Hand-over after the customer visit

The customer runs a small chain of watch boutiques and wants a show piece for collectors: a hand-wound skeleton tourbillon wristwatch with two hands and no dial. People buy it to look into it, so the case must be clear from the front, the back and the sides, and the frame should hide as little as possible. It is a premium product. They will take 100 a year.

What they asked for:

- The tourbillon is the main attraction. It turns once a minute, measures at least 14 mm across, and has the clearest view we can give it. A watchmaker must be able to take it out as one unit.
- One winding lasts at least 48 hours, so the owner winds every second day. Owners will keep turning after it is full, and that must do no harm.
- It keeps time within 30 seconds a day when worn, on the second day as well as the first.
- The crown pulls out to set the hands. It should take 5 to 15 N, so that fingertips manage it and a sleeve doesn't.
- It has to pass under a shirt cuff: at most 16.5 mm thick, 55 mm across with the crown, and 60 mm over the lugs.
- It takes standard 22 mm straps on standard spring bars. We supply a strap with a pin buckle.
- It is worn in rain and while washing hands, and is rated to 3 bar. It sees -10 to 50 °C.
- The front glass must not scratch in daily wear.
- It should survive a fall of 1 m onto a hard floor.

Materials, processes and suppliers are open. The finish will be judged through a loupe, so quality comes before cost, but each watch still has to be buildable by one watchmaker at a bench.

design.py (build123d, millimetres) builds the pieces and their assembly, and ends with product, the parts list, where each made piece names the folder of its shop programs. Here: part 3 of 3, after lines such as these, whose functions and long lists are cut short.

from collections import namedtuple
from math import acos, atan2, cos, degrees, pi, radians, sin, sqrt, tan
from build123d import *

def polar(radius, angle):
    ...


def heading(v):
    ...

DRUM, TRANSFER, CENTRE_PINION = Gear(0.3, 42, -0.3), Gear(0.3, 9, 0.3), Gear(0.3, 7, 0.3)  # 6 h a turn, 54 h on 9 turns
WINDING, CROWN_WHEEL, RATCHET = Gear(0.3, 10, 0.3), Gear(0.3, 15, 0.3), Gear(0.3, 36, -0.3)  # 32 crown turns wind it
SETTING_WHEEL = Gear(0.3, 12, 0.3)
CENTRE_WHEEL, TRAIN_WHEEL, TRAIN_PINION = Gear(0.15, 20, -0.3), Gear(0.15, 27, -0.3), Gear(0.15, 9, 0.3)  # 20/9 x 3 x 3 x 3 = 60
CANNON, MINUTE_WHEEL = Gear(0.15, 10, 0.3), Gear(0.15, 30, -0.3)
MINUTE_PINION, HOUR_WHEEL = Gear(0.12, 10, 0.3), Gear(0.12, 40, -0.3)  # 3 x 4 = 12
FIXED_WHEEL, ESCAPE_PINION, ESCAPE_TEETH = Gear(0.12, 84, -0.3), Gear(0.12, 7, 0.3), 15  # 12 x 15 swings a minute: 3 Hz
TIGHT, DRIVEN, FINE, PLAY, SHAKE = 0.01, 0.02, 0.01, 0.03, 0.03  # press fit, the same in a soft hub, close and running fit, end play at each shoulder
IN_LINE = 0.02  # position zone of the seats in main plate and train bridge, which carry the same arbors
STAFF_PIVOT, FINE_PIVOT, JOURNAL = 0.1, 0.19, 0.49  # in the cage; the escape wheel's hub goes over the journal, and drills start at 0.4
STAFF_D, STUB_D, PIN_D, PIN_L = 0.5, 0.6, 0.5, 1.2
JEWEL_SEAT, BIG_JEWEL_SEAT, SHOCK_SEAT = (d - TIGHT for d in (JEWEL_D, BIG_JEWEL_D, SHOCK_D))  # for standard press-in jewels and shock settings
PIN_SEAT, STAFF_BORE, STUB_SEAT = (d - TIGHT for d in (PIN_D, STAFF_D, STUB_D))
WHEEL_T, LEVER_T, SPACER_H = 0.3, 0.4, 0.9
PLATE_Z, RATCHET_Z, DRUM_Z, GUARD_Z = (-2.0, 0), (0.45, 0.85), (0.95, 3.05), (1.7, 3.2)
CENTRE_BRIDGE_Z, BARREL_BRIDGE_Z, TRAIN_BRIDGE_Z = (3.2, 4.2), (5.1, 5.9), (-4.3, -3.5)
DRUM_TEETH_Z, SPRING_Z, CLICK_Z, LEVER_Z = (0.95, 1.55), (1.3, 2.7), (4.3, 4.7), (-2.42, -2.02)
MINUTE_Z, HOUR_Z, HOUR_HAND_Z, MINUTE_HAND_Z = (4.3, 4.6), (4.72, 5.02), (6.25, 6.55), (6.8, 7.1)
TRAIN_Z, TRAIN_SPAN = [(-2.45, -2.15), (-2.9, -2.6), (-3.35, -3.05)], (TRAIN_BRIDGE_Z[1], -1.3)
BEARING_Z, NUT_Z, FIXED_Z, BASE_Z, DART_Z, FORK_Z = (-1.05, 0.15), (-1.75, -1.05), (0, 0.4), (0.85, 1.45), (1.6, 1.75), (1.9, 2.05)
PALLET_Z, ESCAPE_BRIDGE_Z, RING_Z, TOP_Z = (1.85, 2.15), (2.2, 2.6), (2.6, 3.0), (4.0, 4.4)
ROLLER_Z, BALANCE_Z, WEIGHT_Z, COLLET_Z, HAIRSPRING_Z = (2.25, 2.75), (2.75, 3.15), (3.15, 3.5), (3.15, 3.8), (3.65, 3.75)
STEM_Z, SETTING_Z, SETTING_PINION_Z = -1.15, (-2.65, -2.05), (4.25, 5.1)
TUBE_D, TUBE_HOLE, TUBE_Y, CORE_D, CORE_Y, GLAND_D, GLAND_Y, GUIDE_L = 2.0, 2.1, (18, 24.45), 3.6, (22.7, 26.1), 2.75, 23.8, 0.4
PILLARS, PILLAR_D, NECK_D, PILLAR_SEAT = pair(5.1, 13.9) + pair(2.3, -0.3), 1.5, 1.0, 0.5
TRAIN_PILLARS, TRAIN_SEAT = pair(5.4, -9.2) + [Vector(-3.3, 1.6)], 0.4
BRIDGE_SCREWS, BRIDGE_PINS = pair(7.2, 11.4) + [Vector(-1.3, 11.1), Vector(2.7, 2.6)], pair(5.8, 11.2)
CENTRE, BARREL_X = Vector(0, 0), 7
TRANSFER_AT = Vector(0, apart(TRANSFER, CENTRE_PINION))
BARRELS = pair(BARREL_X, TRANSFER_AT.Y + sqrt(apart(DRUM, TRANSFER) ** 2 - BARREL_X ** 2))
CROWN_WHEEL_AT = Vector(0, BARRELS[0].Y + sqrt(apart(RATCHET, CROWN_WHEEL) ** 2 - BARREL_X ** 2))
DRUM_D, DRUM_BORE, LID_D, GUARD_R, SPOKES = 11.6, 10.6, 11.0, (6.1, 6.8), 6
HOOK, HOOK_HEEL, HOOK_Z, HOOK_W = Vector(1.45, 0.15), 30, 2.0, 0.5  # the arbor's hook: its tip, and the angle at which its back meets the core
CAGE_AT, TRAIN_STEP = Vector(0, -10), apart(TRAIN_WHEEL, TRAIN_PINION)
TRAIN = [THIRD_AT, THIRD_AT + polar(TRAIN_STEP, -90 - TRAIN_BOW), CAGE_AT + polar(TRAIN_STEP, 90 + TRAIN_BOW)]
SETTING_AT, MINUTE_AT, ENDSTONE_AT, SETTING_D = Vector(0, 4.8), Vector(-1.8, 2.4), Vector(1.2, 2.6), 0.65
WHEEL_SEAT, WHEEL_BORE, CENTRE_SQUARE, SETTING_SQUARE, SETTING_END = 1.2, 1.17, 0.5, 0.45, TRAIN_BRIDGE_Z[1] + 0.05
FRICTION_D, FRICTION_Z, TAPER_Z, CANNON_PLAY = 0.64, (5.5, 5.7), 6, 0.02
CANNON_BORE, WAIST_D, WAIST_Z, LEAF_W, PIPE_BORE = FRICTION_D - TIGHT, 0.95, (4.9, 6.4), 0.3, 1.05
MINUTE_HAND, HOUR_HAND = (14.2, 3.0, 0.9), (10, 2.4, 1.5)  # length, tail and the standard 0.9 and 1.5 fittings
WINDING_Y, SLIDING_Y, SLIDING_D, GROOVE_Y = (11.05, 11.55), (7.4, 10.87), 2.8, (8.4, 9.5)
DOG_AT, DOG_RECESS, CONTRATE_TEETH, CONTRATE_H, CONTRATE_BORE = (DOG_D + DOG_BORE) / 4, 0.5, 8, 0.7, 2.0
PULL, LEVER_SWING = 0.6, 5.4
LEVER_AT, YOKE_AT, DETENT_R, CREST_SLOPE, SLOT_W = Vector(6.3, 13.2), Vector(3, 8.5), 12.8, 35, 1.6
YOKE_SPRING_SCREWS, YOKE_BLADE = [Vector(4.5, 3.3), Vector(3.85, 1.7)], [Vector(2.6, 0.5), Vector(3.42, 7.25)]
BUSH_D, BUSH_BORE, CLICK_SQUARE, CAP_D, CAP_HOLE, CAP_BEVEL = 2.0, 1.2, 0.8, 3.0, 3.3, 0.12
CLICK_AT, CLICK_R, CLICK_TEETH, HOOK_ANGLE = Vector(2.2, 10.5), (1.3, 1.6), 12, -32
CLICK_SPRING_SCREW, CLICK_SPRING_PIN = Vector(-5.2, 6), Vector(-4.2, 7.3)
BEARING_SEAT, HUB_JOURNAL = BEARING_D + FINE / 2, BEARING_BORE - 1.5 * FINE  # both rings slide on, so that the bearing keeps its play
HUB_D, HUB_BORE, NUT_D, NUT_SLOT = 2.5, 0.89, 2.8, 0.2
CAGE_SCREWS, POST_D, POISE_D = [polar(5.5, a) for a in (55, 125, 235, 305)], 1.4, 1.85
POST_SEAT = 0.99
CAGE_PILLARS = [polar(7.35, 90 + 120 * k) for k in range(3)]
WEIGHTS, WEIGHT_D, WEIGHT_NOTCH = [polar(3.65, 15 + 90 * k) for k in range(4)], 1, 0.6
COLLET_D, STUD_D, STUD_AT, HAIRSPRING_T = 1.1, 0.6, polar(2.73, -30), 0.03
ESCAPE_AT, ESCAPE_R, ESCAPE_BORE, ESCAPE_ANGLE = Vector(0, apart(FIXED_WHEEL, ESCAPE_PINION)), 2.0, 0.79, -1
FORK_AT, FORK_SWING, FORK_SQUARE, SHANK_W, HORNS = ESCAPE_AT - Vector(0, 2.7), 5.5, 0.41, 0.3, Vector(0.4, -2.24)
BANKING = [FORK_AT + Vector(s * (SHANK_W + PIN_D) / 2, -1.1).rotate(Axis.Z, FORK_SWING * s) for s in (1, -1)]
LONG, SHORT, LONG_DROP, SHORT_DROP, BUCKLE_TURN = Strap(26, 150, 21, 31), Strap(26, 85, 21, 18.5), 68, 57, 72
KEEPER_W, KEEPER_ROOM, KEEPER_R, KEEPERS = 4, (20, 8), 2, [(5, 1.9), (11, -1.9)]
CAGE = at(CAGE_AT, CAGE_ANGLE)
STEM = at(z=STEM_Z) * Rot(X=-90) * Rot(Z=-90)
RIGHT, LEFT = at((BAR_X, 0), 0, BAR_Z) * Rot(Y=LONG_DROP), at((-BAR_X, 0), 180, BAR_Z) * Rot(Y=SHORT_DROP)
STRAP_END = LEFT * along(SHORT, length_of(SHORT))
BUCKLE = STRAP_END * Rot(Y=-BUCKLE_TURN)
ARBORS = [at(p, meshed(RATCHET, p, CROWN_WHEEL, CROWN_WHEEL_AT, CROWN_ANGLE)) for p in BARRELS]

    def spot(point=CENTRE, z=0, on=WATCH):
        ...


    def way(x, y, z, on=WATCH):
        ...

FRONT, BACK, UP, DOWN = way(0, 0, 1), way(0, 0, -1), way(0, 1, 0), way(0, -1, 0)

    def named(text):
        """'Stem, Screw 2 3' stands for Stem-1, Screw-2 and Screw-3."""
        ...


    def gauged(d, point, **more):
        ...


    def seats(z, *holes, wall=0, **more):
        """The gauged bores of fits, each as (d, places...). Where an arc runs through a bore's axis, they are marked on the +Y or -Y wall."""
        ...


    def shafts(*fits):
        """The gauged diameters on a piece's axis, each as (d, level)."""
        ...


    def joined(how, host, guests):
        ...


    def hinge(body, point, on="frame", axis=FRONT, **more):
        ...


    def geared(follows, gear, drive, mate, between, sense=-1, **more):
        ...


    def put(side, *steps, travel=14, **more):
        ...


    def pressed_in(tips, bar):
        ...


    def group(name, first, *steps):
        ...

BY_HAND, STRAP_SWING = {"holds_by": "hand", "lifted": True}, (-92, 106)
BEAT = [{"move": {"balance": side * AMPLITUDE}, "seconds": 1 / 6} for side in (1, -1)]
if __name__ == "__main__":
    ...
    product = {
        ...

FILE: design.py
        "bodies": {
            "frame": named("Case"),
            "crown": named("Crown, Crown core, Crown seal, Guide ring, Stem"),
            "sliding pinion": named("Sliding pinion"),
            "winding pinion": named("Winding pinion"),
            "crown wheel": named("Crown wheel, Click wheel, Crown wheel cap"),
            "click": named("Click, Click arbor"),
            "setting lever": named("Setting lever, Stem screw"),
            "yoke": named("Yoke"),
            **{f"arbor {k}": named(f"Barrel arbor {k}, Ratchet wheel {k}, Ratchet collar {k}") for k in (1, 2)},
            **{f"barrel {k}": named(f"Barrel drum {k}, Barrel lid {k}, Mainspring {k}") for k in (1, 2)},
            "transfer": named("Transfer pinion"),
            "centre": named("Centre pinion, Centre wheel"),
            "third": named("Third pinion, Train wheel 1"),
            "fourth": named("Fourth pinion, Train wheel 2"),
            "fifth": named("Fifth pinion, Train wheel 3"),
            "cage": named("Cage hub, Cage nut, Cage pinion, Bearing inner ring, Cage base, Cage post 1 2, Poising post 1 2, Escape bridge, Cage ring, Cage top, "
                          "Cage pillar 1 2 3, Cage screw 1 2 3 4, Pin 2 3, Journal jewel 2, Fine jewel 1 2 3, Shock setting 1 2, Cap jewel 1 2, Stud, Hairspring"),
            "escape": named("Escape pinion, Escape collet, Escape wheel"),
            "fork": named("Pallet arbor, Pallet fork, Guard dart, Entry pallet, Exit pallet"),
            "balance": named("Balance staff, Impulse jewel, Balance, Balance weight 1 2 3 4, Collet"),
            "minutes": named("Cannon pinion, Minute hand"),
            "minute wheel": named("Minute wheel, Minute pinion"),
            "hours": named("Hour wheel, Hour hand"),
            "setting wheel": named("Setting wheel, Setting arbor, Setting pinion"),
            "long strap": named("Long strap, Long lining, Long stitching, Spring bar 1, Spring bar coil 1, Spring bar tip 1 2"),
            "short strap": named("Short strap, Short lining, Short stitching, Keeper 1, Spring bar 2, Spring bar coil 2, Spring bar tip 3 4"),
            "keeper": named("Keeper 2"),
            "buckle": named("Buckle, Buckle bar, Buckle bar coil, Buckle bar tip 1 2"),
            "tongue": named("Tongue"),
        },
        "joins": [
            *joined("press", "Crystal gasket", "Case, Bezel"),
            *joined("glue", "Bezel", "Crystal, Bezel insert 1 2 3 4 5"),
            *joined("glue", "Back", "Back glass"),
            *joined("glue", "Case", "Crown tube, Lug bush 1 2 3 4"),
            *joined("glue", "Crown", "Crown core"),
            *joined("glue", "Crown core", "Guide ring, Stem"),  # on the stem it is thread lock
            *joined("press", "Main plate", "Large jewel 1 2 3 4, Train jewel 1 2 3, Train pillar 1 2 3"),
            *joined("press", "Centre bridge", "Large jewel 5 6, Train jewel 7 8, Pillar 1 2 3 4, Pin 1, Long pin 1 2, Crown wheel bush"),
            *joined("press", "Barrel bridge", "Large jewel 7 8, Train jewel 9 10 11"),
            *joined("press", "Train bridge", "Train jewel 4 5 6, Journal jewel 1"),
            *[[f"{a}-{k}", f"{b}-{k}", "press"] for a, b in (("Barrel lid", "Barrel drum"), ("Ratchet collar", "Barrel arbor")) for k in (1, 2)],
            *[[f"Mainspring-{k}", f"Barrel drum-{k}", "clamp"] for k in (1, 2)],  # the bridle grips the wall, and slips at full wind
            *[[*named(two), "press"] for two in (
                "Crown wheel cap, Crown wheel", "Click, Click arbor", "Setting pinion, Setting arbor",
                "Centre wheel, Centre pinion", "Train wheel 1, Third pinion", "Train wheel 2, Fourth pinion", "Train wheel 3, Fifth pinion",
                "Minute wheel, Minute pinion", "Hour hand, Hour wheel", "Minute hand, Cannon pinion")],
            *joined("press", "Cage hub", "Cage pinion, Cage base, Shock setting 1"),
            *joined("press", "Cage base", "Journal jewel 2, Fine jewel 1, Pin 2 3, Cage post 1 2, Poising post 1 2"),
            *joined("press", "Escape bridge", "Fine jewel 2 3"),
            *joined("press", "Cage ring", "Cage pillar 1 2 3"),
            *joined("press", "Cage top", "Shock setting 2, Cage pillar 1 2 3, Stud"),
            *joined("press", "Escape collet", "Escape pinion, Escape wheel"),
            *joined("press", "Pallet arbor", "Pallet fork, Guard dart"),
            *joined("glue", "Pallet fork", "Entry pallet, Exit pallet"),
            *joined("press", "Balance staff", "Balance, Collet"),
            *joined("press", "Balance", "Balance weight 1 2 3 4"),
            *joined("glue", "Balance staff", "Impulse jewel"),
            *joined("glue", "Long strap", "Long lining"),
            *joined("glue", "Short strap", "Short lining"),
            *joined("sew", "Long strap", "Long lining, Long stitching"),
            *joined("sew", "Short strap", "Short lining, Short stitching, Keeper 1"),
        ],
        "joints": [
            {"name": "crown", "type": "turn-slide", "on": "frame", "moves": "crown", "at": spot(z=TUBE_Y[0], on=STEM), "axis": UP, "range": [0, PULL],
             "holds_by": named("Detent spring, Setting lever")},
            {"name": "sliding pinion", "type": "slide", "on": "crown", "moves": "sliding pinion", "at": spot(z=GROOVE_Y[0], on=STEM), "axis": UP, "range": [-1.45, 0.05]},
            hinge("winding pinion", spot(z=WINDING_Y[0], on=STEM), axis=UP),
            hinge("crown wheel", spot(CROWN_WHEEL_AT, 2)),
            hinge("click", spot(CLICK_AT, CLICK_Z[0]), range=[-1, 8]),
            hinge("setting lever", spot(LEVER_AT, LEVER_Z[0]), range=[-LEVER_SWING, 0]),
            hinge("yoke", spot(YOKE_AT, LEVER_Z[0]), range=[0, 18]),
            *[hinge(f"{body} {k}", spot(p, HOOK_Z)) for body in ("arbor", "barrel") for k, p in enumerate(BARRELS, 1)],
            *[hinge(body, spot(p)) for body, p in (("transfer", TRANSFER_AT), ("centre", CENTRE), ("cage", CAGE_AT), ("setting wheel", SETTING_AT))],
            *[hinge(body, spot(p, TRAIN_Z[1][0])) for body, p in zip(("third", "fourth", "fifth"), TRAIN)],
            hinge("escape", spot(ESCAPE_AT, FORK_Z[0], CAGE), "cage"),
            hinge("fork", spot(FORK_AT, FORK_Z[0], CAGE), "cage", range=[-FORK_SWING, FORK_SWING]),
            hinge("balance", spot(CAGE_AT, BALANCE_Z[0]), "cage", range=[-300, 300]),
            hinge("minutes", spot(z=HOUR_Z[0]), "centre", holds_by=named("Cannon pinion, Centre pinion")),
            hinge("minute wheel", spot(MINUTE_AT, MINUTE_Z[1])),
            hinge("hours", spot(z=HOUR_Z[1])),
            hinge("long strap", spot(on=RIGHT), axis=UP, range=[a - LONG_DROP for a in STRAP_SWING], **BY_HAND),
            hinge("short strap", spot(on=LEFT), axis=DOWN, range=[a - SHORT_DROP for a in STRAP_SWING], **BY_HAND),
            {"name": "keeper", "type": "slide", "on": "short strap", "moves": "keeper", "at": spot((-KEEPERS[1][0], 0), on=STRAP_END),
             "axis": way(-1, 0, 0, STRAP_END), "range": [-2, 33], "slack": True},  # it goes on round the strap's bend
            hinge("buckle", spot(on=BUCKLE), "short strap", DOWN, range=[BUCKLE_TURN - 100, BUCKLE_TURN + 120], **BY_HAND),
            hinge("tongue", spot(on=BUCKLE), "buckle", DOWN, slack=True),
        ],
        "stops": [{"joint": joint, "at": end, "between": named(two)} for joint, end, two in (
            ("fork", FORK_SWING, "Pallet fork, Pin 2"), ("fork", -FORK_SWING, "Pallet fork, Pin 3"),
            ("crown.slide", 0, "Crown core, Crown tube"), ("setting lever", -LEVER_SWING, "Setting lever, Shoulder screw 3"))],
        "couples": [
            geared("crown wheel", CROWN_WHEEL, "winding pinion", WINDING, "Crown wheel, Winding pinion"),
            *[geared(f"arbor {k}", RATCHET, "crown wheel", CROWN_WHEEL, f"Ratchet wheel {k}, Crown wheel") for k in (1, 2)],
            geared("cage", FIXED_WHEEL, "escape", ESCAPE_PINION, "Fixed wheel, Escape pinion", 1, planet=True),
            geared("fifth", TRAIN_WHEEL, "cage", TRAIN_PINION, "Train wheel 3, Cage pinion"),
            geared("fourth", TRAIN_WHEEL, "fifth", TRAIN_PINION, "Train wheel 2, Fifth pinion"),
            geared("third", TRAIN_WHEEL, "fourth", TRAIN_PINION, "Train wheel 1, Fourth pinion"),
            geared("centre", CENTRE_WHEEL, "third", TRAIN_PINION, "Centre wheel, Third pinion"),
            geared("transfer", TRANSFER, "centre", CENTRE_PINION, "Transfer pinion, Centre pinion"),
            *[geared(f"barrel {k}", DRUM, "transfer", TRANSFER, f"Barrel drum {k}, Transfer pinion") for k in (1, 2)],
            geared("minute wheel", MINUTE_WHEEL, "minutes", CANNON, "Minute wheel, Cannon pinion"),
            geared("hours", HOUR_WHEEL, "minute wheel", MINUTE_PINION, "Hour wheel, Minute pinion"),
            geared("setting wheel", CANNON, "minute wheel", MINUTE_WHEEL, "Setting pinion, Minute wheel"),
        ],
        "followers": [
            {"joint": "fork", "between": named("Pallet fork, Impulse jewel"), "pushed": True},
            {"joint": "escape", "between": named("Escape wheel, Entry pallet, Exit pallet"), "toward": -1, "runs_on": 360 / ESCAPE_TEETH},
            {"joint": "setting lever", "between": named("Stem screw, Stem"), "pushed": True},
            {"joint": "yoke", "between": named("Yoke, Setting lever"), "toward": -1},
            {"joint": "sliding pinion", "between": named("Sliding pinion, Yoke"), "pushed": True},
            {"joint": "winding pinion", "between": named("Winding pinion, Sliding pinion"), "pushed": True},
            {"joint": "click", "between": named("Click, Click wheel"), "toward": -1},
        ],
        "bends": [named("Click spring, Click"), named("Yoke spring, Yoke"), named("Detent spring, Setting lever")],
        "springs": [
            *[{"copy": f"{leaf}-1", "from": ["frame", spot(root, sum(level) / 2)], "to": [body, spot(tip, sum(level) / 2)]} for leaf, root, body, tip, level in (
                ("Click spring", (-3, 5.7), "click", CROWN_WHEEL_AT + polar(2.2, HOOK_ANGLE - 20), CLICK_Z),
                ("Yoke spring", YOKE_BLADE[0], "yoke", YOKE_BLADE[1], LEVER_Z))],
            *[{"copy": f"Mainspring-{k}", "from": [f"arbor {k}", spot(HOOK, HOOK_Z, arbor)],
               "to": [f"barrel {k}", spot((DRUM_BORE / 2, 0), HOOK_Z, arbor)]} for k, arbor in enumerate(ARBORS, 1)],
            {"copy": "Hairspring-1", "from": ["cage", spot(STUD_AT, sum(HAIRSPRING_Z) / 2, CAGE)],
             "to": ["balance", spot(polar(COLLET_D / 2, heading(STUD_AT)), sum(HAIRSPRING_Z) / 2, CAGE)]},
        ],
        "order": [
            *[group(f"{side} barrel", f"Barrel drum {k}", *put(FRONT, f"Barrel arbor {k}"), {"put": [f"Mainspring-{k}"], "in_place": "wound"},
                    *put(FRONT, f"Barrel lid {k}"), *put(BACK, f"Ratchet wheel {k}", f"Ratchet collar {k}")) for k, side in ((1, "right"), (2, "left"))],
            group("centre bridge", "Centre bridge", *put(BACK, "Large jewel 5 6, Crown wheel bush, Setting arbor", "Barrel guard 1 2", "Pillar 1 2 3 4"),
                  *put(FRONT, "Train jewel 7 8, Pin 1, Long pin 1 2, Setting pinion")),
            group("barrel bridge", "Barrel bridge", *put(BACK, "Large jewel 7 8, Train jewel 9 10 11")),
            group("train bridge", "Train bridge", *put(FRONT, "Train jewel 4 5 6, Journal jewel 1")),
            group("click", "Click", *put(FRONT, "Click arbor")),
            group("minute wheel", "Minute pinion", *put(BACK, "Minute wheel")),
            group("third", "Third pinion", *put(BACK, "Train wheel 1")),
            group("fourth", "Fourth pinion", *put(BACK, "Train wheel 2")),
            group("fifth", "Fifth pinion", *put(FRONT, "Train wheel 3")),
            group("fork", "Pallet arbor", *put(FRONT, "Guard dart", "Pallet fork", "Entry pallet, Exit pallet")),
            group("escape wheel", "Escape collet", *put(FRONT, "Escape wheel")),
            group("escape bridge", "Escape bridge", *put(FRONT, "Fine jewel 2 3")),
            group("balance", "Balance staff", *put(FRONT, "Impulse jewel", "Balance", "Balance weight 1 2 3 4", "Collet, Hairspring, Stud")),
            group("top", "Cage ring", *put(FRONT, "Cage pillar 1 2 3", "Cage top", "Shock setting 2, Cap jewel 2")),
            group("cage", "Cage hub", *put(BACK, "Cage pinion"),
                  *put(FRONT, "Cage base", "Shock setting 1, Cap jewel 1", "Journal jewel 2, Fine jewel 1, Pin 2 3, Cage post 1 2, Poising post 1 2"),
                  *put(BACK, "Escape pinion"), *put(FRONT, "@escape wheel", "@fork", "@escape bridge", "@balance", "@top", "Cage screw 1 2 3 4")),
            group("clutch", "Sliding pinion", *put(UP, "Winding pinion")),
            group("movement", "Main plate", *put(BACK, "Large jewel 4, Train jewel 1 2 3, Train pillar 1 2 3"),
                  *put(FRONT, "Large jewel 1 2 3", "Bearing outer ring, Bearing inner ring", "Fixed wheel", "Short screw 1 2", "Crown wheel",
                       "@right barrel", "@left barrel", "Transfer pinion", "Centre pinion", "@centre bridge"),
                  *put(BACK, "Screw 1 2 3 4", "Centre wheel"),
                  *put(FRONT, "Click wheel", "Crown wheel cap", "@click", "Click spring", "Short screw 7", "Cannon pinion",
                       "@minute wheel", "@cage", "Hour wheel", "Spacer 1 2 3 4", "@barrel bridge", "Screw 5 6 7 8"),
                  *put(BACK, "Cage nut", "Setting wheel", "@clutch", "Yoke", "Setting lever", "Shoulder screw 1 2 3", "Yoke spring", "Detent spring",
                       "Short screw 3 4 5 6", "@fifth", "@third", "@fourth", "@train bridge", "Screw 9 10 11"),
                  *put(FRONT, "Hour hand", "Minute hand")),
            group("crown", "Crown core", *put(UP, "Crown"), *put(DOWN, "Crown seal", "Guide ring", "Stem")),
            group("bezel", "Bezel", *put(FRONT, "Crystal"), *put(BACK, "Bezel insert 1 2 3 4 5")),
            group("back", "Back", *put(BACK, "Back glass"), *put(FRONT, "Back seal")),
            group("long strap", "Long strap", *put(UP, "Long lining", "Spring bar 1, Spring bar coil 1, Spring bar tip 1 2", travel=30), {"put": named("Long stitching"), "in_place": "threaded"}),
            group("short strap", "Short strap", *put(UP, "Short lining", "Spring bar 2, Spring bar coil 2, Spring bar tip 3 4", travel=30), {"put": named("Short stitching"), "in_place": "threaded"},
                  *put(way(1, 0, 0, STRAP_END), "Keeper 2", "Keeper 1", "Tongue", travel=20),
                  *put(UP, "Buckle bar, Buckle bar coil, Buckle bar tip 1 2", travel=30), *put(way(0, 0, -1, BUCKLE), "Buckle", aside=pressed_in("Buckle bar tip 1 2", BUCKLE))),
            group("head", "Case", *put(UP, "Crown tube, Lug bush 1 3"), *put(DOWN, "Lug bush 2 4"), *put(FRONT, "@movement"), *put(UP, "@crown", travel=22),
                  *put(BACK, "Stem screw", "Casing clamp 1 2 3 4", "Screw 12 13 14 15"), *put(FRONT, "Crystal gasket", "@bezel"), *put(BACK, "@back", "Case screw 1 2 3 4 5")),
            {"put": ["@long strap", "@short strap"]},
            *put(FRONT, "@head", aside=pressed_in("Spring bar tip 1 2", RIGHT) | pressed_in("Spring bar tip 3 4", LEFT)),
        ],
        "tolerances": {
            "Main plate": seats(-0.2, (BIG_JEWEL_SEAT, *BARRELS, TRANSFER_AT, CENTRE), (JEWEL_SEAT, *TRAIN), (BEARING_SEAT, CAGE_AT),
                                (PILLAR_D, *TRAIN_PILLARS), wall=1, position=IN_LINE),

            "Centre bridge": seats(sum(CENTRE_BRIDGE_Z) / 2, (BIG_JEWEL_SEAT, TRANSFER_AT, CENTRE), (JEWEL_SEAT, MINUTE_AT, CLICK_AT),
                                   (PIN_SEAT, *BRIDGE_PINS, CLICK_SPRING_PIN), (BUSH_D, CROWN_WHEEL_AT), wall=1),
            "Barrel bridge": seats(sum(BARREL_BRIDGE_Z) / 2, (BIG_JEWEL_SEAT, *BARRELS), (JEWEL_SEAT, MINUTE_AT, CLICK_AT, ENDSTONE_AT), wall=1),
            "Train bridge": seats(TRAIN_BRIDGE_Z[1] - 0.1, (JEWEL_SEAT, *TRAIN, CAGE_AT), (PILLAR_D, *TRAIN_PILLARS), position=IN_LINE),

            "Cage base": seats(sum(BASE_Z) / 2, (JEWEL_SEAT, ESCAPE_AT, FORK_AT), (PIN_SEAT, *BANKING), (POST_SEAT, *CAGE_SCREWS), (HUB_D,), wall=-1),
            "Escape bridge": seats(sum(ESCAPE_BRIDGE_Z) / 2, (JEWEL_SEAT, ESCAPE_AT, FORK_AT), (POST_SEAT, *CAGE_SCREWS[:2]), wall=1),
            "Cage ring": seats(sum(RING_Z) / 2, (POST_SEAT, *CAGE_SCREWS), (PIN_SEAT, *CAGE_PILLARS)),
            "Cage top": seats(sum(TOP_Z) / 2, (SHOCK_SEAT,), (PIN_SEAT, *CAGE_PILLARS), (STUD_D - TIGHT, STUD_AT)),
            "Balance": seats(sum(BALANCE_Z) / 2, (STAFF_BORE, CENTRE, *WEIGHTS)),
            **{name: seats(z - 0.1, (d,)) for name, d, z in (
                ("Escape wheel", ESCAPE_BORE, FORK_Z[1]), ("Ratchet collar", WHEEL_SEAT - DRIVEN, RATCHET_Z[0]), ("Fixed wheel", BEARING_SEAT, BEARING_Z[1]),
                ("Click", STUB_SEAT, CLICK_Z[1]), ("Crown wheel cap", STUB_SEAT, BARREL_BRIDGE_Z[0]), ("Cannon pinion", CANNON_BORE, MINUTE_HAND_Z[0]),
                ("Setting pinion", SETTING_D - PLAY - TIGHT, SETTING_PINION_Z[1]), ("Train wheel", WHEEL_BORE, WHEEL_T), ("Minute wheel", WHEEL_BORE, MINUTE_Z[1]),
                ("Hour hand", HOUR_HAND[2] - DRIVEN, 0.25), ("Minute hand", MINUTE_HAND[2] - DRIVEN, 0.25))},
            **{name: shafts(*fits) for name, *fits in (
                ("Centre pinion", (FRICTION_D, FRICTION_Z)), ("Setting arbor", (SETTING_D - PLAY, SETTING_PINION_Z)),
                ("Cage pinion", (HUB_BORE + TIGHT, BEARING_Z)), ("Balance staff", (STAFF_D, BALANCE_Z)),
                ("Escape pinion", (JOURNAL, BASE_Z), (FINE_PIVOT, ESCAPE_BRIDGE_Z)), ("Pallet arbor", (FINE_PIVOT, BASE_Z), (FINE_PIVOT, ESCAPE_BRIDGE_Z)),
                ("Cage hub", (HUB_JOURNAL, BEARING_Z), (HUB_BORE, BEARING_Z), (HUB_D + TIGHT, BASE_Z), (SHOCK_SEAT, BASE_Z)),
                ("Escape collet", (ESCAPE_BORE + TIGHT, FORK_Z), (JOURNAL - TIGHT, FORK_Z)),
                ("Cage post", (POST_SEAT + TIGHT, BASE_Z), (POST_SEAT - FINE, RING_Z)), ("Poising post", (POST_SEAT + TIGHT, BASE_Z), (POST_SEAT - FINE, RING_Z)),
                ("Cage pillar", (PIN_D, RING_Z), (PIN_D, TOP_Z)))},
            "Balance weight": {"features": [gauged(STAFF_D, [-STAFF_D / 2, 0, sum(BALANCE_Z) / 2])]},  # its pin, opposite the notch
        },
        "show": [
            {"move": {"crown.turn": -90}, "seconds": 1, "steady": True},
            {"move": {"crown.slide": PULL}, "seconds": 0.75, "steady": True},
            {"move": {"crown.turn": -360, "minutes": -270 * CONTRATE_TEETH / SETTING_WHEEL.teeth}, "seconds": 1},
            {"move": {"crown.slide": 0}, "seconds": 0.75, "steady": True},
            *BEAT * 8,
            {"move": {"balance": 0}, "seconds": 1 / 12},
        ],
        "spec": {"ip": 68, "use": "worn on the wrist, wet", "celsius": [-10, 50], "drop_mm": 1000,
                 "loads": [{"in": "Case-1", "bar": 3}],  # the water presses from outside
                 "work": [{"drive": "crown.slide", "by": "finger", "out": "yoke", "travel": 16}]},
    }
